**Kick-off: hotel delivery robot**

We are bidding for a hotel group's three-year framework for an indoor delivery robot. Night staff are scarce. The robot takes meals, towels and parcels from the desk to the room door by itself, and earns part of its keep by showing advertisements. Plan for 2,400 a year. The tender scores price, and repair by the hotels' own technicians with hand tools, so aim for a factory cost under 2,800 euros.

It carries 50 kg in a closed cabin of at least 35 litres, whose powered door passes a parcel 180 mm wide and 180 mm high. The door may press on a guest with no more than 75 N. Locked, it must hold a 100 N pull. If the power fails, staff must still get the goods out.

It shares lifts with guests: at most 600 × 600 mm on the floor, 1,050 mm high so that a seated guest reaches the controls, and 70 kg empty. It drives at 1 m/s on carpet and tile, crosses 10 mm sills and climbs 10 degree ramps. It must notice people on every side and hold on the ramp when stopped. One person must be able to push a dead robot away. Drinks will be spilt on it, and hands will push its screens with 100 N.

It runs 7 hours on a charge at an average of 100 W, on 24 V. The group's docks are fixed: two sprung pads on the robot's centre line, 116 and 146 mm above the floor, 29.4 V and 6 A. So are the screens: a 23.8-inch upright advertising module, 313 × 535 × 12.2 mm with VESA 100 holes, and a 10.1-inch touch screen.

We have machining, sheet-metal and assembly halls, and regular suppliers for castings, mouldings, extrusions, rubber, springs, glass, electronics and finishes.

---

**1. The loaded ramp sizes the drive**
- At the limits, 70 kg of robot and 50 kg of goods pull 120 × 9.81 × sin 10° = 204 N down the ramp. On two 165 mm wheels that is 8.4 N m each.
- I take 24 V hub motors, 9 N m rated and 20 N m peak. They need no gearbox, which serves the cost aim.
- Rolling drag of 2% adds 1 N m, so a 70 kg robot climbs slightly above the rating, for the length of a ramp.
- A spring-applied 10 N m brake on each motor holds the 8.4 N m without power.

**2. Grip must follow the payload**
- Six wheels on a rigid base lose: a front castor on a 10 mm sill lifts the tyres about 6 mm off the floor.
- Drive wheels on sprung slides lose too. At a friction of 0.5 the full robot needs 408 N on its tyres. That fixed spring force would take 59% of an empty robot's weight off its castors.
- So each side is a rocker. Its pivot lies 62 mm ahead of the drive axle, with a castor 72 mm ahead of the pivot. Two more castors stand 150 mm behind the axle. With the mass over the axle, the tyres carry 34% of any load forwards and 40% backwards.
- Each rocker turns 8.5 degrees each way, between rubber buffers.
- A spring, preloaded to 84 N, catches a nose dive. Its cup hangs 2 mm above the rocker, so on an even floor it takes no weight off the tyre.
- On level floor a tyre carries up to 236 N, 52 mm outside the carrier. That puts about 32 MPa in the flatted 16 mm axle, and about 6 MPa in the pivot's plain bushes.

**3. Seeing all round from a small footprint**
- The battery, drives and navigation computer fill the base, and the cabin stands above. Side by side they would not fit 600 mm.
- A lidar in the nose would see only ahead. It looks out of a 27 mm gap between base and body instead, past four posts. A depth camera and five ultrasonic pairs watch ahead and behind, below its beam.

**4. A frame in cheap steel**
- The deck is 5 mm steel, the bottom plate 4 mm, and the uprights, shelf and tray 3 mm, all laser cut. Aluminium sheet would be lighter, but the 70 kg limit leaves room for steel and the cost aim prefers it.
- Spring pins locate the shelf and the roof plate in the uprights, and so the door's pivot over its track.

**5. A door that stays inside the outline**
- A hinged door would sweep more than 200 mm into the guest. Two barrel-shaped leaves instead turn 43 degrees sideways, between cabin and shell.
- One worm gear motor turns both leaves in opposite directions through 18 and 60 teeth, in 2 seconds.
- Its current limit gives 7 N m at a leaf, or 40 N at 176 mm.
- The pinion sits in a slip clutch: 2 × 0.3 × 515 N × 8.8 mm = 2.7 N m, or about 51 N at a leaf. The self-locking worm therefore doesn't hold the door against a push by staff.
- A solenoid bolt locks the shut door. A 100 N pull puts 17.6 N m on it at 35 mm, so 503 N. That acts about 10.5 mm below the bolt's guide and bends its 8 mm shank with about 105 MPa. Without power a spring draws it back.

**6. Screens that people lean on**
- Flat toughened glass, 3 mm thick, covers the advertising display. It is cheaper than curved glass.
- 100 N in its middle bend it about 0.9 mm, and foam tape holds it 2 mm off the display.
- The glass stands on two steel tongues, so the tape doesn't carry its weight.

**7. Spilt drinks, stopped robots and dead ones**
- The base cover is a tray with four drains, whose hoses end 46 mm above the floor, clear of the electrics. The cable duct stands 15 mm above the body's floor.
- The stop button cuts the wheels and the door and closes the brakes.
- A 0.8 Ah standby pack behind a magnetic flap releases both brakes. At 1.2 A it lasts 40 minutes, without the main battery.

**8. Power and cables**
- 24 V × 30 Ah = 720 Wh, which is 7.2 hours at 100 W. The dock's 6 A refill it in about 5 hours.
- The motors' leads hang in free bends that take up the rocking.
- Only two leads leave the top cap. Each has a loop for 200 mm of lift.

**Making, at 2,400 a year**
- Covers, cabin and door leaves: injection-moulded ABS, mostly 3 mm thick, flame-retardant round the base electrics. Tools pay at this volume. Partings and lugs are laid out for the draw.
- Light bands in PC-ABS, light diffusers in PC, door track in acetal: moulded.
- Sheet parts: laser cut, bent and zinc plated, the body floor powder coated. Pressed-in M4 nuts replace welding.
- Wheel carriers: milled aluminium. Hangers, castor legs and duct: sawn aluminium sections.
- Posts, spacers and pins: turned. Gears: hobbed.
- Bought: motors with brakes, castors, battery, computers, sensors, screens, glass, door motor, solenoid, bushes, buffers and fasteners.

**Assembly**
1. Fit the driver, navigation computer, buffers, springs and rear castor legs to the deck, then both rockers, built aside.
2. Add the base cover with its rim, the posts, the bottom plate with its electrics, and the battery on its hatch.
3. Build up the body floor, duct, uprights, shelf and cabin tub. Lower in the door unit, complete with its drive.
4. Fit the screen tray and the rear display.
5. Fit the door frame, bands and shells. Plug in the cap and snap it on.
6. Bring in the lidar from below, then the skirts, and last the wheel covers.

**Service**
- The cap pulls off first and frees the shells' upper screws. The skirts unscrew from below.
- The battery comes out downward, so the robot must stand on a raised stand. This is separate equipment, due with the first robots. It has a ramp and wheel stops, so that nobody lifts 61 kg, and a support under the battery.

**Check against the brief**
- Footprint: met, 508 mm wide and about 515 mm long, under 600 × 600 mm.
- Height: met, 931 mm over the stop button, under 1,050 mm.
- Mass: planned at 55 kg. The sum with brakes comes nearer 61 kg, still under 70. The larger battery and the castors' brakes must keep within the 9 kg left. To be weighed.
- Cabin: met, about 40 litres against 35. Its floor lies 261 mm below the opening's lower edge, so people must reach down.
- Parcel: met, the opening is at least 200 mm wide over 200 mm of height, for 180 × 180 mm.
- 50 kg payload: the shelf and its screws are to be load tested.
- Door force: to be tested, as the clutch linings' friction varies. By calculation it is 40 N driven and about 51 N at the clutch, under 75 N.
- Locked door, 100 N: to be tested. The bolt takes it by calculation, but it locks the right leaf's gear, and holds the left leaf only through the teeth of both pinions.
- Goods out without power: missed. The bolt lets go and the clutch slips at about 51 N, but the smooth leaves give a hand no grip for that sideways push. One leaf needs a moulded finger recess, sloped so that a finger slips out before the frame catches it; the gears move the other. The recess's form in the curved leaf, and its way past the frame, have to be worked out.
- Speed: met, 1.2 m/s against 1 m/s. At rated torque the motors push with 218 N, about 19% of the full weight, far more than carpet drags.
- Ramp and sill: torque is met on the ramp, 9.4 N m a motor against the 20 N m peak. The sill isn't shown: from rest, with both front castors against it, it asks a push of 0.93 times their load. Torque and grip for that have to be worked out, with the load that the rockers shift. Grip on the ramp is missed, as holding while facing downhill asks a friction of about 0.65, which a polished wet floor won't give. All four castors need rubber treads and brakes that slow the robot without tipping it, and hold it at a standstill: with every wheel held, tan 10° = 0.18 is enough, and the motors' brakes gain reserve. Whether such brakes fit 75 mm castors that swivel endlessly, and can be worked there, is still to be checked. The navigation computer takes ramps forwards only: braking while backing down loaded can throw the rockers onto their buffers. Blocked on a climb, it backs down only at a crawl, set by test.
- People on every side: missed. The posts and the duct shade parts of the lidar's view, and below it no sensor looks straight sideways. Each side needs ultrasonic pairs that cover both gaps. Their places beside the wheel covers and corner panels, and the angles that they cover, have to be worked out.
- Pushing a dead robot: to be tested. A charged standby pack opens the motors' brakes for 40 minutes. It must open the castors' brakes too, within its limit of 3 A, at which 0.8 Ah last 16 minutes. On a ramp the freed robot pulls with up to 204 N: a release that works only while held, in place of the on-off key, has to be worked out.
- Spills: to be tested. The door has only a narrow gap and no seal. The cap's speaker holes are open too. Both need a seal or membrane if drink reaches the boards behind them.
- 100 N on the screens: met by calculation for both panes. The rear one bends 0.9 mm with 2 mm of room, the 2 mm top one about 0.6 mm over its 137 mm window, with 3.5 mm of room. Cap and foam are to be tested.
- 7 hours: missed. A new battery gives 7.2 hours by calculation, with no reserve for early cut-off or ageing: 3% less capacity already brings it under 7. It takes a larger pack, sized for the third year of use with the castors' brakes held open. Its bay can only grow in length, so the driver and converter must move. What those brakes draw, and where the two units go, has to be worked out.
- Dock and display interfaces: met, with contacts on the centre line at 116 and 146 mm, charging at 29.4 V and 6 A, and VESA 100 holes for the larger screen.
- Repair with hand tools: met for the main covers. The glass, light strips, ultrasonic sensors, rim and corner panels are bonded, and may have to be changed with the parts that carry them. That stays open: the buyer must say whether it counts as repair. If not, they need screws or clips.
- Stop button: its head is red, on a yellow ring. White would match the cap, but emergency-stop practice asks for red.
- Cost: not costed. Hub motors, steel sheet, flat glass and moulded covers serve it. Before we bid, parts, labour and tools must be summed against the 2,800 euros.

The model below doesn't yet have the finger recess, the side sensors, the castors' treads and brakes, the brake release that works only while held, or the larger battery. All five hold up its release.

design.py (build123d, millimetres) builds the pieces and their assembly, and ends with product, the parts list, where each made piece names the folder of its shop programs. Its other words: bodies: what moves as one, the first standing still; joins: how the copies of a body hold; joints: a tree, each at 0 in the pose drawn; stops: copies that meet at the end of a range; couples: gears, screws, belts and cables; followers: pushed along until they touch; rolls: how it runs on the floor; springs: their two ends; cables: drawn only; order: each copy with the way it comes from, and how far; show: about six seconds of the product at work; along: threaded on before the wire is fixed; carries: the load of its use; yearly: how many are made in a year; spec: the ratings, loads, sizes and flows of such a product; drives: what moves each axis; tools: tool points with their payload. Part 1 of 4:

FILE: design.py
"""Hotel delivery robot. The display faces -y, the door faces +y, and the drive axle lies along x over the origin."""

from functools import cache
from math import acos, atan2, cos, degrees, hypot, pi, radians, sin, sqrt, tan

from build123d import *


SIDES = (-1, 1)  # left, right
ON = (Align.CENTER, Align.CENTER, Align.MIN)
UNDER = (Align.CENTER, Align.CENTER, Align.MAX)
CLEAR = {3: 3.4, 4: 4.5, 5: 5.5, 6: 6.6, 8: 9, 10: 11}  # ISO 273 medium
WALL = 3  # mouldings
CORNER_R, THIN_CORNER_R = 1.5, 1.2  # inside corners of full and of thinner walls
SHUT_OFF = 5  # lean of the faces on which a mould shuts
SEAM = 0.5
BOND, TAPE_T = 0.15, 5  # adhesive line, and foam tape
CLINCH_D = 5.4  # hole for a self-clinching nut M4

# Sections: height, half width, front, back, y of the widest line, fullness in front and behind, fall to the front
BODY_ROWS = (
    (200, 244, 252, 256, -10, 0.65, 0.85, 0),
    (310, 241, 250, 253, -13, 0.655, 0.85, 0),
    (405, 237, 248, 250, -19, 0.665, 0.85, 0),
    (490, 233, 241, 246, -27, 0.67, 0.855, 0),
    (565, 227, 224, 241, -34, 0.685, 0.86, 0),
    (630, 220, 200, 234, -40, 0.725, 0.875, 0.01),
    (690, 212, 177, 227, -45, 0.765, 0.89, 0.03),
    (745, 203, 156, 219, -50, 0.8, 0.91, 0.055),
    (790, 195, 141, 212, -54, 0.82, 0.93, 0.08),
    (825, 188, 132, 208, -56, 0.83, 0.94, 0.1),
    (850, 182, 127, 204, -57, 0.83, 0.94, 0.115),
    (868, 177, 123, 198, -57, 0.83, 0.93, 0.122),
    (882, 169, 118, 192, -57, 0.835, 0.91, 0.125),
    (892, 159, 111, 186, -57, 0.85, 0.89, 0.125),
    (899, 147, 104, 180, -57, 0.87, 0.87, 0.125),
    (903, 136, 98, 173, -57, 0.89, 0.86, 0.125),
    (905, 125, 92, 165, -57, 0.91, 0.85, 0.125),
)
BASE_ROWS = (
    (30, 233, 237, 236, 0, 0.65, 0.83, 0),
    (75, 241, 246, 242, 0, 0.65, 0.83, 0),
    (120, 246, 251, 248, 0, 0.655, 0.83, 0),
    (165, 249, 253, 251, 0, 0.66, 0.83, 0),
    (210, 251, 255, 255, 0, 0.665, 0.83, 0),
)

# Body covers
BODY_Z = 232  # lower edge
CAP_SEAM = Plane((0, 0, 819), (1, 0, 0), (0, 0.15, 1))
TOP = Plane((0, 0, BODY_ROWS[-1][0]), (1, 0, 0), (0, BODY_ROWS[-1][7], 1))
BEVEL_DEPTH, BEVEL_WIDTH = 4.2, 17
HEM_H, HEM_SLOPE = 14, 0.09  # the chamfer along the shells' lower edge
LAP_X, LAP_Y, LAP_H, LAP_T, LAP_INSET = 172, (-165, 62), 5, 1.6, WALL + SEAM  # a lip on each side shell backs the cap's seam
BAND_UPPER = ((147, 212), (122, 289), (77, 395), (44, 456), (11, 505), (-23, 547), (-56, 583), (-89, 616), (-122, 646), (-156, 674), (-181, 694), (-196, 706), (-211, 718))  # y, z
BAND_LOWER = ((104, 212), (80, 287), (44, 370), (11, 431), (-23, 481), (-56, 524), (-89, 561), (-122, 593), (-155, 621), (-181, 640), (-200, 653), (-217, 664))
HORN = ((144, 606), (153, 637), (169, 650), (188, 649))  # x, z of the rear shell's round tips beside the pane
LIGHT_PATH = ((95, 307), (67, 370), (34, 433), (-11, 501), (-64, 566), (-106, 608), (-152, 649))
LIGHT_WIDTH = 16
CHANNEL_W, CHANNEL_FLOOR, STRIP = 14, 15, (10, 1.8)  # the strip is stuck on the floor of a channel behind the diffuser and shines outward
BAND_INSET, BAND_WALL = 8.8, 2.5
BAND_TIP, SEAT_R = (175, 176, 254), 0.7  # its foot ends in a blunt land behind the side shell; the corner of the diffuser's seat
BAND_WELL = (-112, 672)  # y, z of its upper screw
PANE = Plane(Pos(0, -206.5, 591) * Rot(85, 0, 0))  # outer face of the rear pane
PANE_W, PANE_END_W, PANE_H, PANE_R, PANE_T = 294, 280, 520, 30, 3
PANE_LAP, PANE_NOTCH, PANE_CORNER = 4, (84, 148), 12  # the pane reaches under the shells to the display's bezel, and is cut back beside the bands
PANE_GAP = 2  # a frame of foam tape keeps the glass off the display; 100 N in its middle bend it 0.9
LEDGE_V, LEDGE_X, LEDGE_W = -273, 100, 30  # two tongues of the back plate carry the pane's weight
PANE_FLARE = 0.7  # the reveal widens so much for each mm of depth
BROW_Z = 735
BROW_PIP, BROW_PIP_AT = (3, 12), (0, PANE_H / 2 + PANE_LAP + 3, BOND)  # the brow is gated on a pip on its back, above the pane
POWER_Z, POWER_D = 285, 22
FRAME_OUTER = ((0, 538), (50, 541), (103, 556), (132, 578), (145, 611), (148, 663), (146, 725), (141, 780), (134, 818), (115, 843), (70, 851), (0, 852))  # x, z
FRAME_INNER = ((0, 559), (44, 561), (84, 568), (106, 586), (116, 618), (118, 665), (117, 722), (112, 770), (105, 796), (90, 813), (56, 823), (0, 827))
FRAME_LIP_R = 0.8  # inside the frame's lip
STRIPE_EDGE = ((37, 220), (47, 360), (58, 480), (68, 516), (90, 541), (122, 580))
STRIPE_INSET = 3.3
EDGE_LINE = ((143.5, 797), (150.5, 725), (152.5, 663), (149.5, 610), (136, 574.5), (106.5, 551), (90, 534.5), (73, 513.5), (62.5, 479), (56, 420), (51, 360), (42, 250))  # x, z
EDGE_LINE_W, EDGE_LINE_DEPTH = 2, 0.35  # a fine groove in each side shell, beside the door frame and the stripe
FLAP, FLAP_R, FLAP_Z = (70, 120), 10, 383  # the cover in the stripe
WELL_Y, WELL_WALL = 207, 2.5  # floor of the well behind it, which holds the brakes' standby pack
STANDBY, STANDBY_EAR, STANDBY_SCREWS, STANDBY_PLUG = (58, 86, 28), 11, [(s * 20, s * 49) for s in SIDES], (-4.5, 10)
STANDBY_SEAT = Plane((0, WELL_Y, FLAP_Z), (-1, 0, 0), (0, 1, 0))
MAGNET, MAGNETS = (6, 3), ((-20, -25), (20, -25), (0, 35))  # they hold the flap to the pack's steel case; a push on its lower end tips it out
STRIPE_RIB_X, STRIPE_RIB_Z, STRIPE_RIB_T, STRIPE_RIB_GAP = 24, (250, 504), 0.92, 0.8  # two ribs pass a push on to the cabin's tub
STRIPE_CROSS_RIBS, STRIPE_CROSS_DEPTH = ((280, 90), (304, 94), (466, 120), (494, 128)), 10  # z, length
TOUCH_Y, TOUCH_HALF, TOUCH_R, TOUCH_BOW, TOUCH_T = (-91, 84), (120, 107), 26, 4, 2  # back, front
SCREEN, SCREEN_PICTURE, SCREEN_Y, TAIL_AT = (228, 143, 3.5), (217, 136), -17, (36, 62)  # 10.1 inch module, and the touch sensor's lead
CAP_STUDS, STUD_GROMMET, STUD_COLLAR, STUD_THREAD = [(s * x, y) for s in SIDES for x, y in ((90, -98), (62, 69))], (12, 8), 1.5, (3.5, 7)  # the cap snaps on, and comes off first
TRAY_DROP = 14  # screen tray under the top face
USB_HUB, USB_HUB_AT = (44, 30, 12), (80, -131)  # the cameras and the touch glass are wired to it inside the cap
HUMP_Y, HUMP_H, STOP_D = -138, 3, 22  # the hump holds the stop button
STOP_HEAD, STOP_TOP, STOP_SEAT, STOP_TRAVEL = (45, 6.5), 8, -4, 3  # its palm head is the hump's crown, 5 proud of a well
STOP_RING = (56, 48, 0.5)  # yellow, stuck on the hump round the well
HUMP_NOTCH, HUMP_NOTCH_AT = (16, 5, 1), (-23, -117)  # a finger's hold beside the head
HUMP_ROWS = ((-8, 66, 42), (-1, 50, 37), (2, 40, 33), (HUMP_H, 34, 30))  # height, half width, half length
FRONT_EYE_Z, REAR_EYE_Z = 868, 884
FRONT_EYE_D, REAR_EYE_D, WINDOW_T, POD_FLARE = 14, 8, 1.5, (8, 22)
SPEAKER_Y, SPEAKER_Z, SPEAKER_FIELD = -11, 856, (86, 42)
FRAME_BOSSES = [(s * 52, 843) for s in SIDES]
REAR_BOSSES = ((172, -208, 300), (172, -192, 540))  # x, y of the end, z
LUG_W, LUG_T, LUG_DRAFT, RIB_T, RIB_R = 16, 2.5, 0.55, 1.3, 0.8  # lugs that hang the covers, and their gussets
SHELL_EARS, EAR_Z, EAR_W = ((169, -14), (169, -128)), 809, 24
SHELL_POST, SHELL_POST_W = (-42, 662), 20  # y, z of the post that locates a side shell in a grommet of the upright, and takes a push
SHELL_FOOT, BAND_FOOT, STRIPE_FOOT = (130, 188), (196, 102), (0, 226)

# Base covers
SKIRT_Z, RIM_Z, RIM_TOP, RIM_RISE, COVER_Z = 40, 193, 205, 4, 195
COVER_EDGE_R, COLLAR_R = 2.4, 0.6  # the base cover's lower edge, which leaves it a flat on the rim's ledge, and the roots of its collars
HUBCAP_Z, HUBCAP_D, HUBCAP_FACE_D, HUBCAP_X, HUBCAP_SCREW_Z = 103, 166, 146, 254, 168
SWELL_X, SWELL_FALL = 248, {-1: 0.55, 1: 0.9}  # the rear and the front skirt swell out to the wheel covers
HUBCAP_WELL, HUBCAP_FOOT, HUBCAP_LEAN, DIFFUSER_T = 25, (50, -42), 3, 2
SONAR_Z, SONAR_D, SONAR_PITCH = 130, 16, 27
REAR_SONAR_X, FRONT_SONAR_X = 166, 131
PANEL_ANGLE, PANEL_T = 30, 3.8
PANEL_OUTLINE = ((0, 54), (60, 56), (90, 66), (112, 90), (129, 128), (136, 164), (133, 178), (120, 183), (40, 176), (-36, 166), (-56, 160), (-66, 146), (-77, 108), (-86, 72), (-83, 60), (-70, 55))  # across the panel, z
CONTACT_Z, CONTACT = (116, 146), (36, 7, 8)
CONTACT_Y = (251, 253)
CONTACT_SCREW_X, CONTACT_PAD, CONTACT_THREAD, TERMINAL = 13, 4.2, (4.8, 5.4), (6, 3.2, 6)  # the lead's ring lug is clamped on a brass spacer
DEPTH_Z, DEPTH_Y, DEPTH_EYES = 179, 260, ((-27, 9), (0, 5), (27, 9))
BROW_SLOT, BROW_SLOT_AT, BROW_SLOT_LEAN = (16, 2.5, 1.2), (39.5, 181), 29  # a recess along each slanted end of the depth camera's brow
VENT_Z, VENT_PITCH = 100, (13.5, 8.4)
FRONT_LUGS, REAR_LUGS, LOW_LUGS = ((92, 214), (176, 154)), ((70, -224), (170, -186)), (48, 428)  # all screwed from below
SKIRT_RIBS, SKIRT_RIB_DEPTH, RIB_ROOT = {-1: (114, 152), 1: (100, 157)}, 6, 1.7  # heights in the rear and the front skirt; the root is under 0.6 of the wall

# Running gear
WHEEL_D, WHEEL_W, WHEEL_X, HUB_D = 165, 45, 179, 130
AXLE_Z = WHEEL_D / 2
AXLE_D, AXLE_FLATS = 16, 14
BRAKE_D, BRAKE_W = 94, 17  # on the hub motor's inner face
BRAKE_X = WHEEL_X - (WHEEL_W + BRAKE_W) / 2 - 0.5
CASTOR_D, CASTOR_W, CASTOR_TYRE, CASTOR_TRAIL = 75, 51, 13, 17
CASTOR_H = 96
CASTORS = ((-112, 134, -90), (112, 134, -90), (-114, -150, 180), (114, -150, 180))  # x, y, the way that the wheels trail
FRONT_CASTORS, REAR_CASTORS = [c[:2] for c in CASTORS[:2]], [c[:2] for c in CASTORS[2:]]
LEG, LEG_PITCH, LEG_THREAD, STEM_THREAD = (20, 80), 60, 18, 18  # the rear castors' legs are long in the way of travel, so that a sill doesn't bend the deck
LEG_SCREWS = [(x, y + s * LEG_PITCH / 2) for x, y in REAR_CASTORS for s in SIDES]
# Each carrier rocks, with a drive wheel behind its pivot and a front castor ahead: all six wheels stay down, and on the level the tyres take about 37% of any load.
# With 50 kg the front castors stay down on the climb, and the rear ones to 0.25 g; the brakes give 0.22 g, and a preloaded spring ahead of the pivot catches a dive
CARRIER_X, CARRIER_W, CARRIER_Y, CARRIER_Z, CARRIER_STEP = FRONT_CASTORS[1][0], 30, (-38, 149), (76, 132), 105
TOWER_L, TOWER_TOP = 40, 146  # it carries the pivot
ROCKER_Y, ROCKER_Z, ROCKER_PIN, ROCKER_BUSH, SET_SCREW = 62, 124, (12, 50), 9, (6, 12)
ROCK = 8.5  # each way: the foot of a 10 degree ramp asks 7.8
HANGER_L, HANGER_Z, HANGER_GAP, HANGER_LEG, HANGER_WEB, HANGER_SCREWS, DOWEL = 46, (96, 108), CARRIER_W + 2.6, 9, 12, (22, 32), (6, 16)  # the long inner leg keeps the cables off the carrier
HANGERS = [(s * CARRIER_X, ROCKER_Y) for s in SIDES]
DOWELS = [(x, y + s * HANGER_SCREWS[1] / 2) for x, y in HANGERS for s in SIDES]
DOWEL_HOLE = 6.1  # reamed in the deck; the play takes up the scatter of the dowels' pitch
BUFFER_D, BUFFER_H, BUFFER_THREAD, BUFFER_REACH = 30, 40, 8, 65
BUFFERS = [(x, y + s * BUFFER_REACH) for x, y in HANGERS for s in SIDES]
SPRING_D, SPRING_WIRE, SPRING_COILS, SPRING_FREE, SPRING_REACH = 23, 2, 7, 80, 36.5  # 2.5 N/mm; 84 N as fitted, or 4 N m on a rocker that meets the cup
SPRINGS = [(x, y + SPRING_REACH) for x, y in HANGERS]
GUIDE, GUIDE_HEAD, GUIDE_THREAD, GUIDE_NECK, GUIDE_WASHER = (8, 30), (13, 5.5), (6, 11), (4.6, 2.6), (18, 6.4, 1.6)  # shoulder screw ISO 7379 and washer ISO 7093
CUP, CUP_BRIM, CUP_BORES = (18, 41), (25, 3.5), (8.2, 14)  # the cup hangs on the screw's head
CUP_GAP = 2  # over the carrier: room for the tyres' squash and wear, so that on an even floor or ramp the spring takes no weight off them
CUP_Z = CARRIER_Z[1] + CUP_GAP
CLAMP, CLAMP_SCREWS, CLAMP_THREAD = (CARRIER_W, 44, 10), (18, 30), 12
RUNNING, LOCATING, TIGHT, DOWEL_TIGHT = 0.05, 0.03, 0.05, 0.02  # play, taken off the shaft where that is made, and the interference of press fits

# Base frame
SHEET, PLATE, DECK_T, THIN = 3, 4, 5, 1.5  # steel
BOTTOM_Z, DECK_Z = 44, 184  # undersides
EDGE_BREAK = 0.4  # on the bottom plate
BOTTOM_TOP, DECK_TOP, COVER_TOP = BOTTOM_Z + PLATE, DECK_Z + DECK_T, COVER_Z + 2.5
GUIDE_SEAT, SPRING_SEAT = DECK_Z - GUIDE_WASHER[2], CUP_Z + CUP_BRIM[1]
CUP_DEPTH, CUP_TRAVEL = GUIDE_SEAT - GUIDE[1] - CUP_Z, GUIDE_SEAT - CUP[1] - CUP_Z
SPACERS, SPACER_D = [(s * x, y) for s in SIDES for x, y in ((42, 210), (CARRIER_X, -64), (46, -208))] + [(0, 88)], 16
POSTS, POST_D, POST_SPIGOT = [(s * x, y) for s in SIDES for x, y in ((78, 87), (185, -152))], 38, 30
DUCT_Y, DUCT, DUCT_WALL, DUCT_R = -185, (50, 30), 2, 3
DUCT_TOP = 258  # it stands above the body's floor, so that a spilt drink can't run down it
DRAINS, SPOUT, HOSE = [(s * x, y) for s in SIDES for x, y in ((190, 124), (202, -116))], (10, 6, 23), (13, 10, 140)  # the base cover drains to the floor, outside all electrics
POST_SEAT = COVER_TOP + 3  # above what is spilt
LIDAR_Y, LIDAR_D, LIDAR_H, LIDAR_SCREWS = 190, 50, 41, (46, 46)
LIDAR_FOOT, LIDAR_PLATE_SCREWS = 56, [(s * 24, 228) for s in SIDES]  # with the front skirt off, the lidar comes down through the deck on its plate
BATTERY, HATCH_SCREWS = (132, 150, 130), (160, 84)
LEAD_WAY = (108, 21)  # notch behind the battery's opening, which its leads pass as it is lowered
STRAP_W, STRAP_SCREWS, PAD_T, PAD_FITTED = 44, (160, 24), 5, 3.5  # the strap squeezes its foam pad by 30%
DRIVER, DRIVER_Y, DRIVER_SCREWS = (150, 62, 34), 128, (140, 44)
COMPUTER, COMPUTER_Y, COMPUTER_SCREWS = (140, 76, 38), -126, (130, 56)
CONVERTER, CONVERTER_Y, CONVERTER_SCREWS = (84, 74, 32), 150, (74, 50)
POWER_BOARD, POWER_BOARD_Y, POWER_BOARD_SCREWS = (96, 84), -142, (86, 74)
DEPTH_CAMERA, DEPTH_SCREWS = (66, 11, 14), [(s * 13, 233) for s in SIDES]  # its flat face lies right behind the skirt's wall
DEPTH_BACK = DEPTH_Y - WALL - 0.3 - DEPTH_CAMERA[1]
COVER_FEET, ACCESS_D = [(s * x, y) for x, y in (BAND_FOOT, SHELL_FOOT) for s in SIDES] + [STRIPE_FOOT], 10  # a driver reaches the covers' feet from under the robot
FAN_Y, FAN_Z, FAN_PITCH = -209, 92, 50  # 60 mm fan
FAN_FEET = [(s * 20, FAN_Y + 16) for s in SIDES]
LAMP_X, LAMP_D, LAMP_PITCH = HUBCAP_X - HUBCAP_WELL, 70, 30
LAMP_SCREW_X = LAMP_X - 17
BOARD_T, STANDOFF_H, STANDOFF_D, FILTER_T, FOOT_T, GROMMET_LIP = 1.6, 10, 4.2, 2, 3, 1.5
LIDAR_POSTS, LIDAR_Z = [(s * LIDAR_SCREWS[0] / 2, LIDAR_Y + k * LIDAR_SCREWS[1] / 2) for s in SIDES for k in SIDES], DECK_Z - PLATE + STANDOFF_H

# Body frame
FLOOR_Z, SHELF_TOP, SHELF_HALF, UPRIGHT_X, TRAY_FRONT = 240, 295, 152, 152, 100
FLOOR_TOP, UPRIGHT_OUT, FOLD_X = FLOOR_Z + SHEET, UPRIGHT_X + SHEET, UPRIGHT_X - 2 * SHEET
UPRIGHT_FEET = [(138, y) for y in (-170, -40, 90)]
TUB_SCREWS, SEAL = [(s * 90, k * 110) for s in SIDES for k in SIDES], (9, 4.1, 1)
TUB_GATE, HOOD_GATE, GATE_RELIEF = (0, 10), (0, 30), 10  # the shelf and the roof plate clear the stubs of the sprues
FRAME_PIN = (4, 10)  # spring pins locate the roof plate and the shelf in the uprights, and so the door's pivot to its track
LCD, VESA = (313, 535, 12.2), 100  # 23.8 inch module, VESA 100
BACK_PLATE, BACK_SCREWS, BACK_SCREW_DEPTH = (-250, 130), (-238, -120, 0, 118), 28  # along the rear pane, and behind the display
LCD_BACK = -PANE_T - PANE_GAP - LCD[2]
HEAD_PC, HEAD_PC_Y, HEAD_PC_SCREWS = (140, 90, 24), -62, (130, 70)
SPEAKER_PITCH, SPEAKER_CUT = 33, 37

# Door: x across, v to the front and w up its leaning axis
DOOR = Plane(Pos(0, 6, 649) * Rot(19, 0, 0))
DOOR_R, DOOR_CROWN = 176, 800
DOOR_SEAM = ((7, 160), (7, 51), (-7, 38), (-7, -58), (7, -73), (7, -200))  # x, w
LEAF_ANGLE, LEAF_TRAVEL, LEAF_W = 47, 43, (-182.5, -170, 143)  # tongue, barrel and top
TOE_R, TOE_TAPER = 163, 0.4  # a leaf that is forced stands on the track at one end, and its toe catches under the keeper at the other
LEAF_SCREW_R, LEAF_SCREW_ANGLES, LEAF_LUG_W, ARM_ANGLES, ARM_NECK = 151, (7, 39), 30, (3, 44), 22
SILL_W, ROOF_W = -187.5, 125
CABIN_R, CABIN_BACK, CABIN_CORNER = (146, 141), (246, 135), 30  # at the sill and at the far end
MOUTH_HALF, MOUTH_LEAN, MOUTH_W, MOUTH_R = 124, 3, (SILL_W - 5, ROOF_W - 6), 12  # the hood's opening; its jambs lean for the mould's shut-off
TRACK_R, TRACK_H, TRACK_EAR_R, TRACK_EAR = (149.5, 168), (14.5, 10), 173, 62  # inner and outer wall; a leaf runs 2 mm clear of them and of the floor
TRACK_PEGS, TUB_PEGS, PEG = (0, -76, 76), ((0, 130), (0, -120)), (3.9, 3)  # pegs locate the track on the tub, at these angles, and the tub on the shelf
TRACK_PEG_HOLES, TRACK_CLEAR = (4, 5, 5), 3.6  # only the middle peg fits closely; the outer holes, and ISO 273 coarse at the screws, take up the scatter of the track's shrinkage
KEEPER_R, KEEPER_HALF, KEEPER_SCREW = (159.5, 179), 28, 21  # angles to each side of the track's ear
MODULE, GEAR_TEETH, PINION_TEETH, GEAR_W, PINION_W, IDLER_W, BACKLASH = 1.5, 60, 18, 7, 14.5, 15.5, 0.15
GEAR_SCREW_R, GEAR_SINK, GEAR_HUB, PIVOT_D, PIVOT_BUSH, IDLER_D, END_PLAY = 20, 6.8, (24, 7), 12, 7, 10, 0.5  # a bush in each end of a gear
SPIGOT, MOTOR_BOSS = (7, 2.5), 15  # the pins' ends and the motor's boss sit in reamed holes, which set the gears' centres
SHAFT_D, SHAFT_FLAT, PINION_BORE = 8, 7, 8.05  # the door motor's shaft, the size over its flat, and the clutch hub's sliding fit on it
PINION_FLAT = PINION_BORE / 2 - (SHAFT_D - SHAFT_FLAT)
# The pinion is squeezed between two linings, and slips at 2 x 0.3 x 515 N x 8.8 mm = 2.7 N m: 50 N push a leaf open, with or without power
CLUTCH_D, CLUTCH_FLANGE, CLUTCH_FLAT, LINING, CLUTCH_NUT = 12, (22, 2), 5, (22, 12.2, 1), (17, 4)
DISC, DISC_FITTED = (25, 12.2, 0.7), 1.15  # DIN 2093 C 25, 1.6 high when free
CLUTCH_STACK = [CLUTCH_FLANGE[1], LINING[2], PINION_W, LINING[2], THIN, DISC_FITTED, CLUTCH_NUT[1]]
CLUTCH_L, CLUTCH_THREAD, CLUTCH_PITCH = 25.2, 7.2, 1
# A solenoid holds a bolt in the upper gear while the door is shut; without current a spring draws it back
BOLT_D, BOLT_GUIDE, BOLT_HOLE, BOLT_AT, BOLT_STROKE, SOLENOID, SOLENOID_PITCH = 8, 8.2, 8.5, (-35, 0), 5, (22, 28), 30
SOLENOID_SCREWS = [(BOLT_AT[0], BOLT_AT[1] + s * SOLENOID_PITCH / 2) for s in SIDES]
ROOF_TOP = ROOF_W + SHEET
GEAR_ROOM = GEAR_W + GEAR_HUB[1] + 2  # over the flanges of its bushes
LOWER_GEAR_W, UPPER_GEAR_W = ROOF_TOP + 1, ROOF_TOP + 1 + GEAR_ROOM
ARM_W = {-1: LOWER_GEAR_W + GEAR_W, 1: UPPER_GEAR_W - SHEET}
BRIDGE_W = ROOF_TOP + 2 * GEAR_ROOM + END_PLAY  # underside of the motor plate
PINION_X = MODULE * PINION_TEETH / 2
PINION_V = -sqrt((MODULE * (GEAR_TEETH + PINION_TEETH) / 2) ** 2 - PINION_X**2)
PILLARS, REST = ((-40, -82), (64, -82)), (12, 4, 6)
REST_GAP = 0.7  # the clutch hub runs clear of the sawn rest that keeps it on its shaft
PINS = ((0, 0), (-PINION_X, PINION_V))  # pivot and idler
ROOF_POSTS = (*PILLARS, (PINION_X, PINION_V))
MOTOR_SCREWS, MOTOR_END = [(x, s * 14) for x in (-10, 30) for s in SIDES], (97, 17.5)  # 58 x 40 worm gear motor, from its shaft
HOOD_SCREWS = [(s * x, v) for s in SIDES for x, v in ((88, 30), (85, -112))]
SENSOR, SENSOR_R, SENSOR_ANGLES = (15, 32, 6), 116, (0, -90)  # the left arm's edge comes 2 mm over one when shut and over the other when open
DOOR_BOARD, DOOR_BOARD_AT, DOOR_BOARD_SCREWS = (72, 84), (-94, -60), (62, 74)

# Sockets of the bought units: the wall that each lies in, its place along that wall and its width
EAST, WEST, NORTH, SOUTH = (1, 0), (-1, 0), (0, 1), (0, -1)
XT60_W, XT60_PITCH, XT30_W, XT30_PITCH = 16, 7.2, 10.5, 5
MOTOR_LEADS = {"phases": (7, 14, 162), "encoder": (5, 0, 172), "brake": (3, -14, 150)}  # diameter, y at the motor, z of its run
DRIVER_SOCKETS = {"power": (WEST, -18, XT60_W), "halt": (WEST, 0, 8), "bus": (EAST, -12, 10),
                  "left phases": (EAST, 19, 19), "right phases": (WEST, 19, 19), "left encoder": (NORTH, 52, 13), "right encoder": (NORTH, -52, 13)}
CONVERTER_SOCKETS = {"power": (SOUTH, -20, XT30_W), "body": (NORTH, -15, 12), "base": (SOUTH, 22, 12)}
COMPUTER_SOCKETS = {"right lamp": (WEST, 28, 7), "lidar": (WEST, 6, 10), "power": (WEST, -20, 12), "left lamp": (EAST, 28, 7), "bus": (EAST, 10, 10), "depth camera": (EAST, -8, 13),
                    "front sonars": (EAST, -26, 9), "rear sonars": (SOUTH, -48, 9), "control": (SOUTH, -31, 14), "network": (SOUTH, -16, 12), "fan": (SOUTH, 27, 8), "drive": (SOUTH, 42, 8)}
HEAD_PC_SOCKETS = {"power": (SOUTH, 22, 12), "network": (SOUTH, -16, 12), "display": (SOUTH, -34, 15), "door": (NORTH, 20, 10), "touch screen": (NORTH, 0, 14),
                   "cap": (WEST, -22, 9), "left speaker": (EAST, 0, 7), "right speaker": (WEST, 0, 7)}
HUB_SOCKETS = {"touch glass": (1, 6), "front camera": (1, -6), "rear camera": (-1, -6), "computer": (0, -6)}
BATTERY_SOCKETS, BATTERY_PLUG_Z = {"power": (40, XT60_W), "signal": (-44, 10)}, 84  # in its back
CABLE_HOLE, CABLE_HOLE_D, GROMMET_BORE = (-83, 800), 16, 11  # y, z in the uprights
POWER_HEADERS = {"battery": (-34, 21.4), "pack": (42, 25), "driver": (36, 2.4), "halt": (41, -12), "charge": (39, -24), "converter": (-40, -15.5),
                 "body": (-10, -37), "button": (0.5, -37), "stop": (12, -37), "computer": (29, -37),
                 "release": (-22, -37), "left brake": (-33, -37), "right brake": (-41, -28), "drive": (-30.5, -28)}
DOOR_HEADERS = {"power": (18, -35), "motor": (28, -17.75), "shut": (26.5, 24), "open": (16.5, 35), "computer": (-28, -23.75), "left strip": (-27.75, 24), "right strip": (-16.75, 35), "bolt": (28, 4)}
DECK_SADDLE, HANGER_SADDLES, HOOD_SADDLES = (212, -65), (112, 142), [(14.5, 500), (14.5, 600)]
FLOOR_SADDLES = [(0, -70), (0, 130)]
LAMP_PLUG = 20  # above the lamp board's centre

# ---------------------------------------------------------------- forms that the covers are cut from


def level(z, half, front, back, widest, full_front, full_back, fall):
    """One section: four fair quarters. A fullness of 0.55 is an ellipse, 1 nearly a square."""
    edges = []
    for side, end, full, way in ((1, front, full_front, 1), (-1, front, full_front, -1), (-1, -back, full_back, 1), (1, -back, full_back, -1)):
        poles = ((half, widest), (half, widest + full * (end - widest)), (full * half, end), (0, end))
        edges.append(Edge.make_bezier(*[(side * x, y, z - fall * y) for x, y in poles[::way]]))
    return Wire(edges)


@cache
def skin(rows, inset=0.0):
    """The solid through the rows, or the one that lies inset inside it."""
    sizes = []
    for k, (z, half, front, back, widest, full_front, full_back, fall) in enumerate(rows):
        a, b = rows[max(k - 1, 0)], rows[min(k + 1, len(rows) - 1)]
        leans = [(a[i] - b[i]) / (b[0] - a[0] + way * (b[7] * b[i] - a[7] * a[i])) for i, way in ((1, 0), (2, -1), (3, 1))]
        if k == len(rows) - 1 and fall:
            drop, steps = inset, [inset / 8] * 3
        else:
            drop = inset * leans[0] / hypot(1, leans[0]) if 0 < k < len(rows) - 1 else (inset if k == 0 else -inset) / 2
            steps = [inset * hypot(1, lean) - drop * lean for lean in leans]
        eased = [full + (full - 0.55) * steps[0] / half for full in (full_front, full_back)]
        sizes.append((z - drop, half - steps[0], front - steps[1], back - steps[2], widest, *eased, fall))
    between = lambda t: [a + t * (b - a) + t * (t - 1) * (a - 2 * b + c) / 2 for a, b, c in zip(*sizes[:3])]
    return Solid.make_loft([level(*row) for row in (sizes[0], between(0.3), between(0.65), sizes[1], between(1.5), *sizes[2:])] if len(rows) > 5 else [level(*row) for row in sizes])


def body(inset=0.0):
    return skin(BODY_ROWS, inset)


def base(inset=0.0):
    return skin(BASE_ROWS, inset)


def hit(form, start, way):
    """Where a line from inside leaves the form, and the normal there."""
    return max(form.find_intersection_points(Axis(start, way)), key=lambda found: found[0].dot(Vector(way)))


def rail(points, closed=False):
    return Edge.make_spline([Vector(p) for p in points], periodic=closed, parameters=list(range(len(points) + closed)))


def sewn(faces):
    solid = Solid(Shell(faces)).fix()
    return solid if solid.volume > 0 else Solid(solid.wrapped.Reversed())


def ring(loops):
    """A solid ring whose profile has one corner on each loop of points."""
    rails = [rail(loop, True) for loop in loops]
    return sewn([Face.make_surface_from_curves(a, b) for a, b in zip(rails, rails[1:] + rails[:1])])


def strand(sections):
    """A solid that runs through a row of flat polygons."""
    rails = [rail(line) for line in zip(*sections)]
    return sewn([Face.make_surface_from_curves(a, b) for a, b in zip(rails, rails[1:] + rails[:1])] + [Face(Wire.make_polygon(sections[k])) for k in (0, -1)])


@cache
def edge_on_body(edge):
    return [hit(body(), (0, y, z), (1, 0, 0)) for y, z in edge]


def bevel(edge, toward, inset=0.0):
    """The wedge that bevels a white shell down to the light band; toward is 1 for the shell above it."""
    found, corners = edge_on_body(edge), []
    for k, (point, normal) in enumerate(found):
        along = found[min(k + 1, len(found) - 1)][0] - found[max(k - 1, 0)][0]
        across = along.cross(normal).normalized() * toward
        lip, slope = point - normal * (BEVEL_DEPTH + inset), across + normal * (BEVEL_DEPTH / BEVEL_WIDTH)
        corners.append((lip - slope * 5, lip + slope * 24, lip - slope * 5 + normal * 14 - across * 8))
    rails = [Edge.make_spline(list(line), parameters=[sum((b[0] - a[0]).length for a, b in zip(found[:k], found[1:])) for k in range(len(found))]) for line in zip(*corners)]
    sides = [Face.make_surface_from_curves(a, b) for a, b in zip(rails, rails[1:] + rails[:1])]
    return sewn(sides + [Face(Wire.make_polygon(corners[k])) for k in (0, -1)])


def prism(sketch, start, end):
    """A flat outline drawn out along its normal."""
    face = sketch.faces()[0]
    way = face.normal_at()
    way = way if max(way, key=abs) > 0 else -way
    return Solid.extrude(face.translate(way * start), way * (end - start))


def pane_outline(grow=0.0, height=0.0):
    """The rear window: a rectangle with bowed sides."""
    w, end, h = PANE_W / 2 + grow, PANE_END_W / 2 + grow, PANE_H / 2 + grow
    with BuildSketch(Plane.XY.offset(height)) as outline:
        with BuildLine():
            for s in SIDES:
                ThreePointArc((s * end, -h), (s * w, 0), (s * end, h))
                Line((-end, s * h), (end, s * h))
        make_face()
        fillet(outline.vertices(), PANE_R + grow)
    return outline.sketch.face()


def reveal(inset=0.0):
    """The funnel that leads in to the rear pane."""
    floor, grow = 1.5 - inset, inset * (hypot(1, PANE_FLARE) - PANE_FLARE)
    return PANE * Solid.make_loft([pane_outline(grow + PANE_FLARE * h, floor + h).outer_wire() for h in (-4, 36)], ruled=True)


def both_sides(half):
    return [*half, *[(-x, z) for x, z in half[-2:0:-1]]]


def door_loop(share=0.0):
    """Points on the door frame seen from the front: 0 is its outer edge and 1 its inner one."""
    return [(xo + (xi - xo) * share, zo + (zi - zo) * share) for (xo, zo), (xi, zi) in zip(both_sides(FRAME_OUTER), both_sides(FRAME_INNER))]


def door_way(share):
    return Solid.extrude(Face(Wire([rail([(x, 40, z) for x, z in door_loop(share)], True)])), (0, 260, 0))


def stripe_way(grow=0.0, bottom=STRIPE_EDGE[0][1]):
    edge = [(x + grow, max(z, bottom)) for x, z in STRIPE_EDGE]
    with BuildSketch(Plane.XZ) as outline:
        with BuildLine():
            for s in SIDES:
                Spline([(s * x, z) for x, z in edge])
            for x, z in (edge[0], edge[-1]):
                Line((-x, z), (x, z))
        make_face()
    return prism(outline.sketch, 150, 300)


def light_way(width, draft=LUG_DRAFT):
    """The light's outline drawn out sideways; it has that width at the band, and widens outward."""
    path, wires = Edge.make_spline([Vector(p) for p in LIGHT_PATH]), []
    for x in (-70, 70):
        half = width / 2 + x * tan(radians(draft))
        with BuildSketch(Plane.YZ.offset(210 + x)) as outline:
            banks = [[path @ (k / 8) + (path % (k / 8)).cross(Vector(0, 0, s * half)) for k in range(9)] for s in SIDES]
            with BuildLine():
                for bank in banks:
                    Spline(bank, tangents=(path % 0, path % 1))
                for k, way in ((0, -1), (-1, 1)):
                    ThreePointArc(banks[0][k], path @ -k + path % -k * way * half, banks[1][k])
            make_face()
        wires.append(outline.sketch.face().outer_wire())
    return Solid.make_loft(wires, True)


def lug(at, way, form, width=LUG_W, thickness=LUG_T, gussets=None, slot=True):
    """A drafted lug for an M4 screw at `at` (its underside), running along `way` into the wall. Its two gussets: how far apart, where they start, how steeply they rise."""
    seat, slope = Plane(at, way, (0, 0, 1)), tan(radians(LUG_DRAFT))
    across = lambda x, y=0, z=0: Plane(seat.from_local_coords((x, y, z + thickness / 2)), seat.y_dir, seat.x_dir)
    with BuildPart() as tongue:
        for x in (-5 if slot else -7, 80):
            with BuildSketch(across(x)):
                Rectangle(width + 4 * slope * x, thickness + 2 * slope * (x - 4))
        loft(ruled=True)
        for s in SIDES if gussets else ():
            apart, start, rise = gussets
            for run in (0, 80 - start):
                with BuildSketch(across(start + run, s * apart / 2, rise * run / 2)):
                    Rectangle(RIB_T + 2 * slope * run, 1 + abs(rise) * run)
            loft(ruled=True)
        if slot:
            with BuildSketch(seat.offset(-1)):
                Polygon((-6, -2.5), (0, -CLEAR[4] / 2), (0, CLEAR[4] / 2), (-6, 2.5), align=None)
                Circle(CLEAR[4] / 2)
            extrude(amount=thickness + 2, mode=Mode.SUBTRACT)
        add(form, mode=Mode.INTERSECT)
    return tongue.part


def peg(at, way, d, length, draft=1.0):
    """A round form that widens along `way`."""
    plane = Plane(at, z_dir=way)
    return Solid.make_cone(d / 2, d / 2 + length * tan(radians(draft)), length, plane) if draft else Solid.make_cylinder(d / 2, length, plane)


def block(x, y, z):
    return Solid.make_box(x[1] - x[0], y[1] - y[0], z[1] - z[0], Plane((x[0], y[0], z[0])))


def slab(low, high, plane=Plane.XY):
    return plane * block((-400, 400), (-400, 400), (low, high))


def edges_in(among, plane):
    return [edge for edge in among if all(abs(plane.to_local_coords(edge @ t).Z) < 0.01 for t in (0, 0.5, 1))]


def rounded(form, plane, radius):
    """The form with a fillet round its end in that plane."""
    return form.solid().fillet(radius, edges_in(form.edges(), plane))


# ---------------------------------------------------------------- body covers


def shell_post():
    """Two crossed ribs, whose tip enters the grommet and whose shoulder bears on it."""
    shoulder = Plane((UPRIGHT_OUT + GROMMET_LIP, *SHELL_POST), (0, 1, 0), (1, 0, 0))
    with BuildPart() as post:
        with BuildSketch(shoulder.offset(-10)):
            for turn in (0, 90):
                Rectangle(SHELL_POST_W, RIB_T, rotation=turn)
        extrude(amount=75, taper=-LUG_DRAFT)
        fillet(post.edges().sort_by_distance(shoulder.offset(25).origin)[:4], RIB_R)
        add(peg(shoulder.offset(-10).origin, (1, 0, 0), GROMMET_BORE - 1.4, 10, 4) + peg(shoulder.origin, (1, 0, 0), 2 * SHELL_POST_W, 70), mode=Mode.INTERSECT)
        add(body(WALL / 2), mode=Mode.INTERSECT)
    return post.part


def lap_reach():
    """The lip's length; its ends lean, for the mould's shut-off."""
    with BuildSketch() as plan:
        Polygon(*[(LAP_X + x, y + s * x * tan(radians(SHUT_OFF))) for s, y in zip(SIDES, LAP_Y) for x in (s * 75, -s * 75)], align=None)
    return prism(plan.sketch, 700, 900)


def shell_lap():
    reach, edge = lap_reach(), -SEAM / 2
    with BuildPart() as lap:
        add(body(WALL / 2) & (reach & slab(edge - LAP_T, edge, CAP_SEAM)))
        add(body(LAP_INSET) & (reach & slab(edge, LAP_H, CAP_SEAM)))
        add(body(LAP_INSET + LAP_T), mode=Mode.SUBTRACT)
    return lap.part


def edge_line(grow=0.0):
    """The groove's outer flank is shallow, so that it leaves the mould."""
    path, sections, steps = Edge.make_spline([Vector(x, 0, z) for x, z in EDGE_LINE]), [], 48
    for k in range(steps + 1):
        along = path % (k / steps)
        point, normal = hit(body(), path @ (k / steps) + along * grow * (2 * k / steps - 1), (0, 1, 0))
        across = (along - Vector(0, along.dot(normal) / normal.Y, 0)).cross(normal).normalized()
        floor, rise = point - normal * (EDGE_LINE_DEPTH + grow), 2 + grow / EDGE_LINE_DEPTH
        sections.append([floor, *[floor + (normal * EDGE_LINE_DEPTH + across * share * EDGE_LINE_W) * rise for share in (-0.2, 0.8)]])
    return strand(sections)


def shell_screws():
    return [(*SHELL_FOOT, FLOOR_Z - LUG_T), *[(x, y, EAR_Z) for x, y in SHELL_EARS]]


@cache
def shell_moulding():
    with BuildSketch(Plane.YZ) as side_view:
        with BuildLine():
            edge = Spline(BAND_UPPER[1:])
            Spline((206, BODY_Z), (160, 246), edge @ 0, tangents=((-1, 0), edge % 0))
            Polyline(edge @ 1, (-260, 757), (-260, 900), (280, 900), (280, BODY_Z), (206, BODY_Z))
        make_face()
    with BuildSketch(Plane.XZ) as corner:
        with BuildLine():
            Spline((143, 752), (150, 722), (176, 692))
            Polyline((176, 692), (100, 692), (100, 752), (143, 752))
        make_face()
    with BuildPart() as shell:
        add(body() - bevel(BAND_UPPER, 1))
        add(prism(side_view.sketch, 20, 300) & slab(-700, -SEAM / 2, CAP_SEAM), mode=Mode.INTERSECT)
        add(body(WALL) - bevel(BAND_UPPER, 1, WALL), mode=Mode.SUBTRACT)
        for opening in (door_way(-0.03), stripe_way(), reveal(), prism(corner.sketch, -260, -170), hem(), edge_line()):
            add(opening, mode=Mode.SUBTRACT)
        foot, *ears = shell_screws()
        add(lug(foot, (1, 0, 0), body(WALL / 2), gussets=(LUG_W - 3, 8, 0.7), slot=False))
        add([lug(at, (1, 0, 0), body(WALL / 2), EAR_W + 7, gussets=(EAR_W + 4, -6, -0.7), slot=False) for at in ears])  # the gussets straddle the upright's ear
        add([shell_post(), shell_lap()])
    return shell.part


@cache
def make_right_shell():
    with BuildPart() as shell:
        add(shell_moulding())
        add(bores(shell_screws(), (0, 0, 1), CLEAR[4]), mode=Mode.SUBTRACT)
    return shell.part


def mirrored(piece):
    with BuildPart() as other:
        add(piece.mirror(Plane.YZ))
    return other.part


def make_left_shell():
    return mirrored(make_right_shell())


def rear_form(inset=0.0):
    wedge = bevel(BAND_LOWER, -1, inset)
    with BuildPart() as form:
        add(body(inset))
        add(reveal(inset), mode=Mode.SUBTRACT)
        if inset:
            fillet(form.edges(Select.NEW), CORNER_R)
        add([wedge, wedge.mirror(Plane.YZ)], mode=Mode.SUBTRACT)
    return form.part


def hem(inset=0.0, past=1.0):
    """What the chamfer takes off the shells' lower edge."""
    top = BODY_Z + HEM_H
    crease = (body(inset) & slab(top, 400)).faces().sort_by(Axis.Z)[0].outer_wire()
    cone = Solid.make_loft([crease.scale(1 + h * HEM_SLOPE / BODY_ROWS[0][3], about=(0, 0, top)).translate((0, 0, h)) for h in (-HEM_H - past - 1, 6)], True)
    return slab(BODY_Z - past, top + 5) - cone


@cache
def power_seat():
    """The flat that the power button's head lies on."""
    return Plane((0, round(hit(body(), (1, 0, POWER_Z), (0, -1, 0))[0].Y + 0.8, 1), POWER_Z), (1, 0, 0), (0, -1, 0))


def rear_reach():
    """The rear shell's outline from the side, drawn out across the body."""
    with BuildSketch(Plane.YZ) as side_view:
        with BuildLine():
            edge = Spline(BAND_LOWER[1:])
            Spline((68, BODY_Z), (87, 250), edge @ 0, tangents=((1, 0), edge % 0))
            Polyline(edge @ 1, (-280, 700), (-280, BODY_Z), (68, BODY_Z))
        make_face()
    return prism(side_view.sketch, -300, 300)


def make_rear_shell():
    with BuildSketch(Plane.XZ) as horns:
        with BuildLine():
            for s in SIDES:
                Spline([(s * x, z) for x, z in HORN])
            (x0, z0), (x1, z1) = HORN[0], HORN[-1]
            Line((-x0, z0), (x0, z0))
            Polyline((-x1, z1), (-x1, 700), (x1, 700), (x1, z1))
        make_face()
    with BuildPart() as shell:
        add(rear_form())
        add(rear_reach(), mode=Mode.INTERSECT)
        add(rear_form(WALL), mode=Mode.SUBTRACT)
        add(PANE * prism(pane_outline(8), -20, 0.3), mode=Mode.SUBTRACT)  # the lip stands just clear of the pane
        add(prism(horns.sketch, -280, -175), mode=Mode.SUBTRACT)
        add(hem(), mode=Mode.SUBTRACT)
        bosses = [(s * x, y, z) for s in SIDES for x, y, z in REAR_BOSSES]
        add([peg(at, (0, -1, 0), 7.5, 50, 0.6) & body(WALL / 2) for at in bosses])
        add([peg(at, (0, -1, 0), 2.8, 40, -0.55) & body(WALL) for at in bosses], mode=Mode.SUBTRACT)
        add(peg(power_seat().offset(-3.5).origin, (0, -1, 0), POWER_D + 10, 2.5, 5))  # flat for the nut
        with Locations(power_seat()):
            Cylinder(POWER_D / 2 + 2, 4, align=ON, mode=Mode.SUBTRACT)
            Cylinder(POWER_D / 2 + 0.1, 12, mode=Mode.SUBTRACT)
    return shell.part


def make_display_brow():
    """The upper part of the display's reveal, parted from the cap along its crease so that both leave their moulds"""
    with BuildPart() as brow:
        add(reveal(2.5))
        add(slab(BOND, 30, PANE) & slab(BROW_Z, 900), mode=Mode.INTERSECT)
        add(reveal(), mode=Mode.SUBTRACT)
        add(body(WALL + 0.3), mode=Mode.INTERSECT)
        add(peg(PANE.from_local_coords(BROW_PIP_AT), PANE.z_dir, *BROW_PIP) - reveal(1))
    return brow.part


def channel(width, floor, radius):
    """The light's way, down to a floor with rounded corners."""
    with BuildPart() as form:
        add(light_way(width))
        add(body(floor), mode=Mode.SUBTRACT)
        fillet(form.edges(Select.NEW), radius)
    return form.part

@cache
def make_right_band():
    lap, short_lap = 7, 2.5  # under the side shell and the rear shell
    with BuildSketch(Plane.YZ) as side_view:
        with BuildLine():
            upper = Spline([BAND_TIP[1:], (140, 285), *[(y + lap, z + lap) for y, z in BAND_UPPER[2:-2]], (-198, 738)])
            lower = Spline([*[(y - short_lap, z - short_lap) for y, z in BAND_LOWER[1:-3]], (-204, 622)])
            Spline((62, BODY_Z + short_lap), (83.5, 250), lower @ 0, tangents=((1, 0), lower % 0))
            Polyline(upper @ 1, (-230, 738), (-230, 622), lower @ 1)
            Polyline(upper @ 0, (BAND_TIP[1], BODY_Z), (62, BODY_Z), (62, BODY_Z + short_lap))
        make_face()
        with Locations((BAND_WELL[0] - 6, BAND_WELL[1] - 8)):
            SlotCenterToCenter(20, 32, rotation=53)
    well = (UPRIGHT_OUT, *BAND_WELL)
    with BuildPart() as band:
        add(body(BAND_INSET))
        add(prism(side_view.sketch, PANE_W / 2 + PANE_LAP + 1, 300), mode=Mode.INTERSECT)
        add(body(BAND_INSET + BAND_WALL), mode=Mode.SUBTRACT)
        add(channel(CHANNEL_W + 6, CHANNEL_FLOOR + BAND_WALL, THIN_CORNER_R + BAND_WALL) & body(BAND_INSET + 1))
        fillet(band.edges(Select.NEW), THIN_CORNER_R)
        add(channel(LIGHT_WIDTH + 2 * SEAM, BAND_INSET + BAND_WALL + BOND, SEAT_R), mode=Mode.SUBTRACT)  # the diffuser's seat, with room for the stub of its gate
        add(channel(CHANNEL_W, CHANNEL_FLOOR, THIN_CORNER_R), mode=Mode.SUBTRACT)
        add(block((0, BAND_TIP[0]), (0, 300), (0, 300)), mode=Mode.SUBTRACT)  # blunts the foot's tip
        add([peg((150, *LIGHT_PATH[-1]), (1, 0, 0), 5, 80), block((140, 155), (-230, -190), (610, 642))], mode=Mode.SUBTRACT)  # for the strip's lead, and the rear shell's lip
        add(lug((*BAND_FOOT, FLOOR_Z - LUG_T), (1, 0, 0), body(BAND_INSET + 1)))
        add(peg(well, (1, 0, 0), 14, 70) & body(BAND_INSET + 1))
        add(peg(Vector(well) + (BAND_WALL, 0, 0), (1, 0, 0), 9.5, 70), mode=Mode.SUBTRACT)
        add(peg(well, (1, 0, 0), CLEAR[4], 5), mode=Mode.SUBTRACT)
    return band.part


def make_left_band():
    return mirrored(make_right_band())


@cache
def make_right_diffuser():
    with BuildPart() as diffuser:
        add(body(BAND_INSET - SEAM))
        add(light_way(LIGHT_WIDTH), mode=Mode.INTERSECT)
        add(body(BAND_INSET + BAND_WALL), mode=Mode.SUBTRACT)
    return diffuser.part


def make_left_diffuser():
    return mirrored(make_right_diffuser())


def door_radius(w):
    """The door is a barrel about its own leaning axis; w runs along that axis."""
    return DOOR_R - DOOR_CROWN + sqrt(DOOR_CROWN**2 - w**2)


def door_face_y(x, z):
    y = DOOR_R
    for _ in range(12):
        local = DOOR.to_local_coords(Vector(x, y, z))
        y += door_radius(local.Z) - hypot(local.X, local.Y)
    return y


@cache
def frame_depths():
    return [(hit(body(), (x + 0.01, 0, z), (0, 1, 0))[0].Y - SEAM, door_face_y(*inner) + 6.5) for (x, z), inner in zip(door_loop(0), door_loop(1))]


def frame_loop(share, rise):
    return [(x, outer + (inner - outer) * share + rise, z) for (x, z), (outer, inner) in zip(door_loop(share), frame_depths())]


def flap_way(grow=0.0, floor=WELL_Y):
    """The flap's outline, drawn in with draft to the floor of its well."""
    with BuildPart() as way:
        for y in (floor, BODY_ROWS[0][2] + 8):
            more = grow + (y - BODY_ROWS[3][2]) * tan(radians(1))
            with BuildSketch(STANDBY_SEAT.offset(y - WELL_Y)):
                RectangleRounded(FLAP[0] + 2 * more, FLAP[1] + 2 * more, FLAP_R + more)
        loft(ruled=True)
    return way.part


def pack_well(wall=0.0):
    """The standby pack's well, or what lies so far round it."""
    return rounded(flap_way(SEAM + wall, WELL_Y - wall), STANDBY_SEAT.offset(-wall), THIN_CORNER_R + wall)


def stripe_ribs():
    (low, high), tip = STRIPE_RIB_Z, hit(tub_form(), (STRIPE_RIB_X, 0, SHELF_TOP + 2 * WALL), (0, 1, 0))[0].Y + STRIPE_RIB_GAP
    with BuildSketch(Plane.YZ) as side_view:
        Polygon((tip, SHELF_TOP), (tip + 40, low), (260, low), (260, high), (hit(tub_form(), (STRIPE_RIB_X, 0, high), (0, 1, 0))[0].Y + STRIPE_RIB_GAP, high), align=None)
    with BuildPart() as ribs:
        with BuildSketch(Plane.XZ.offset(-tip)), Locations(*symmetric([(STRIPE_RIB_X, (low + high) / 2)])):
            Rectangle(STRIPE_RIB_T, high - low - 2)
        extrude(amount=-55, taper=-LUG_DRAFT)
        add(prism(side_view.sketch, -50, 50), mode=Mode.INTERSECT)
        for z, length in STRIPE_CROSS_RIBS:
            with BuildSketch(Plane.XZ.offset(STRIPE_CROSS_DEPTH - hit(body(STRIPE_INSET + WALL), (STRIPE_RIB_X, 0, z), (0, 1, 0))[0].Y)), Locations((0, z)):
                Rectangle(length, RIB_T)
            extrude(amount=-2 * STRIPE_CROSS_DEPTH, taper=-LUG_DRAFT)
        add(body(STRIPE_INSET + WALL / 2), mode=Mode.INTERSECT)
    return ribs.part


def lead_slot(grow=0.0):
    """The standby pack's lead leaves the well here, and so does what is spilt into it."""
    with BuildPart() as slot:
        with BuildSketch(STANDBY_SEAT.offset(13 + grow)), Locations((-STANDBY_PLUG[0], -FLAP[1] / 2)):
            Rectangle(STANDBY_PLUG[1] + 4 + 2 * grow, 12 + 2 * grow)
        extrude(amount=-20, taper=-3)
    return slot.part


def make_service_flap():
    seats = [STANDBY_SEAT.from_local_coords((*spot, STANDBY[2])) for spot in MAGNETS]
    with BuildPart() as flap:
        add(body(STRIPE_INSET) & flap_way())
        add(body(STRIPE_INSET + WELL_WALL), mode=Mode.SUBTRACT)
        add([peg(at + (0, 0.5, 0), (0, 1, 0), MAGNET[0] + 2.4, 12) & body(STRIPE_INSET + 1) for at in seats])
        add([peg(at + (0, MAGNET[1], 0), (0, -1, 0), MAGNET[0] + 0.1, MAGNET[1]) for at in seats], mode=Mode.SUBTRACT)
        add([peg(at, (0, 1, 0), MAGNET[0] - 0.6, 12, -1) & body(STRIPE_INSET + WELL_WALL + 0.1) for at in seats], mode=Mode.SUBTRACT)
    return flap.part


def make_door_frame():
    ridges = ((0.01, 0), (0.26, 0.6), (0.3, -0.8), (0.5, 0.6), (0.54, -0.8), (0.74, 0.6), (0.78, -0.8), (0.99, 0))  # share of the width, rise
    back = ((1, -3.4), (0.11, -3.4), (0.09, -9), (0.01, -9), (0, -4))
    bezel, nook = ring([frame_loop(*corner) for corner in ridges + back]), rail(frame_loop(*back[1]), True) @ 0.5
    with BuildPart() as frame:
        add(body(STRIPE_INSET))
        add(stripe_way(7, BODY_Z), mode=Mode.INTERSECT)
        add(body(STRIPE_INSET + WALL), mode=Mode.SUBTRACT)
        add(pack_well(WELL_WALL) & body(STRIPE_INSET + 1))
        fillet(frame.edges(Select.NEW), THIN_CORNER_R)
        add(door_way(0.05), mode=Mode.SUBTRACT)
        add(bezel.fillet(FRAME_LIP_R, bezel.edges().sort_by_distance(nook)[:1]))
        add(lug((*STRIPE_FOOT, FLOOR_Z - LUG_T), (0, 1, 0), body(STRIPE_INSET + 1)))
        add(stripe_ribs())
        add([pack_well(), lead_slot()], mode=Mode.SUBTRACT)
        for at in [STANDBY_SEAT.from_local_coords((*spot, STANDBY_EAR)) for spot in STANDBY_SCREWS]:
            add(peg(at, (0, -1, 0), 7.5, STANDBY_EAR + 1))
            add(peg(at, (0, -1, 0), 2.8, STANDBY_EAR, -0.55), mode=Mode.SUBTRACT)
        for x, z in FRAME_BOSSES:
            add(peg((x, TRAY_FRONT, z), (0, 1, 0), 7, 119.5 - TRAY_FRONT, 0.6))
            add(peg((x, TRAY_FRONT, z), (0, 1, 0), 2.8, 17, -0.55), mode=Mode.SUBTRACT)
    return frame.part


def touch_outline(grow=0.0):
    """The top pane: a trapezium with bowed edges."""
    (y0, y1), (x0, x1) = (TOUCH_Y[0] - grow, TOUCH_Y[1] + grow), (half + grow for half in TOUCH_HALF)
    with BuildSketch() as outline:
        with BuildLine():
            for s, x, y in zip(SIDES, (x0, x1), (y0, y1)):
                ThreePointArc((-x, y), (0, y + s * TOUCH_BOW), (x, y))
                ThreePointArc((s * x0, y0), (s * ((x0 + x1) / 2 + TOUCH_BOW), (y0 + y1) / 2), (s * x1, y1))
        make_face()
        fillet(outline.vertices(), TOUCH_R + grow)
    return outline.sketch.face()


@cache
def eye(z, way):
    """The flat front of a camera's pod on the cap."""
    return Plane((0, round(hit(body(), (0.5, 0, z), (0, way, 0))[0].Y + way * 4.5), z), (1, 0, 0), TOP.y_dir * way)


def cap_form(inset=0.0):
    """The cap as a solid, with the seat of the top pane and the hump of the stop button."""
    seat = -TOUCH_T - BOND - inset
    with BuildPart() as form:
        add(body(inset))
        add(slab(SEAM / 2 - inset, 200, CAP_SEAM), mode=Mode.INTERSECT)
        add(TOP * Solid.make_loft([touch_outline(0.3 + inset + grow).outer_wire().translate((0, 0, seat + h)) for grow, h in ((0, 0), (0.4, 10))], True), mode=Mode.SUBTRACT)
        for height, *halves in HUMP_ROWS:
            with BuildSketch(TOP.offset(height - inset)), Locations((0, HUMP_Y)):
                Ellipse(*(half - inset / 2 for half in halves))
        loft()
        add(peg(TOP.from_local_coords((0, HUMP_Y, STOP_SEAT - inset)), TOP.z_dir, STOP_HEAD[0] + 2 + 1.6 * inset, 15), mode=Mode.SUBTRACT)
    return form.part


def speaker_holes(side):
    """The perforation over one loudspeaker: staggered rows that lie parallel to the cap's seam."""
    field = Plane((side * 150, SPEAKER_Y, SPEAKER_Z), CAP_SEAM.y_dir * side, (side, 0, 0))
    spots = [(i * 3.6, j * 3.6) for i in range(-12, 13) for j in range(-5, 6) if (i + j) % 2 == 0]
    return [peg(field.from_local_coords((u, v)), field.z_dir, 2.2, 50, 0) for u, v in spots if abs(2 * u / SPEAKER_FIELD[0]) ** 5 + abs(2 * v / SPEAKER_FIELD[1]) ** 3 < 1]


@cache
def cap_moulding():
    with BuildPart() as cap:
        add(cap_form())
        for z, way, d, flare in ((FRONT_EYE_Z, 1, FRONT_EYE_D, POD_FLARE[0]), (REAR_EYE_Z, -1, REAR_EYE_D, POD_FLARE[1])):
            add(peg(eye(z, way).origin, -eye(z, way).z_dir, d + 5, 22, flare))
        add(cap_form(WALL), mode=Mode.SUBTRACT)
        add(door_way(-0.03), mode=Mode.SUBTRACT)
        add(reveal(), mode=Mode.SUBTRACT)
        with BuildSketch(TOP):
            with Locations((0, SCREEN_Y)):
                RectangleRounded(SCREEN_PICTURE[0] + 1, SCREEN_PICTURE[1] + 1, 4)
            with Locations(TAIL_AT):
                SlotOverall(16, 6)
        extrude(amount=-8, mode=Mode.SUBTRACT)
        bosses = [TOP.from_local_coords((x, y, GROMMET_LIP + STUD_COLLAR - TRAY_DROP)) for x, y in CAP_STUDS]
        add([peg(at, TOP.z_dir, 7.5, STUD_THREAD[1] + 1.5) for at in bosses])
        add([peg(at, TOP.z_dir, 2.8, STUD_THREAD[1] + 0.6, -0.55) for at in bosses], mode=Mode.SUBTRACT)
        add(peg(TOP.from_local_coords((0, HUMP_Y, STOP_SEAT - WALL)), TOP.z_dir, STOP_D + 0.2, 8), mode=Mode.SUBTRACT)
        with BuildSketch(TOP.offset(HUMP_H - HUMP_NOTCH[2])), Locations(HUMP_NOTCH_AT):
            SlotOverall(*HUMP_NOTCH[:2], rotation=48)
        extrude(amount=WALL, taper=-20, mode=Mode.SUBTRACT)
    return cap.part


def eye_bore(z, way, d):
    """The window's seat and the opening behind it."""
    return peg(eye(z, way).offset(-WINDOW_T).origin, eye(z, way).z_dir, d + 0.2, 6) + peg(eye(z, way).offset(-18).origin, eye(z, way).z_dir, d - 3, 17, 0)


def make_top_cap():
    with BuildPart() as cap:
        add(cap_moulding())
        add([eye_bore(FRONT_EYE_Z, 1, FRONT_EYE_D), eye_bore(REAR_EYE_Z, -1, REAR_EYE_D)], mode=Mode.SUBTRACT)
        add(speaker_holes(-1) + speaker_holes(1), mode=Mode.SUBTRACT)
    return cap.part


def make_top_pane():
    with BuildPart() as pane:
        extrude(touch_outline(), TOUCH_T)
    return pane.part
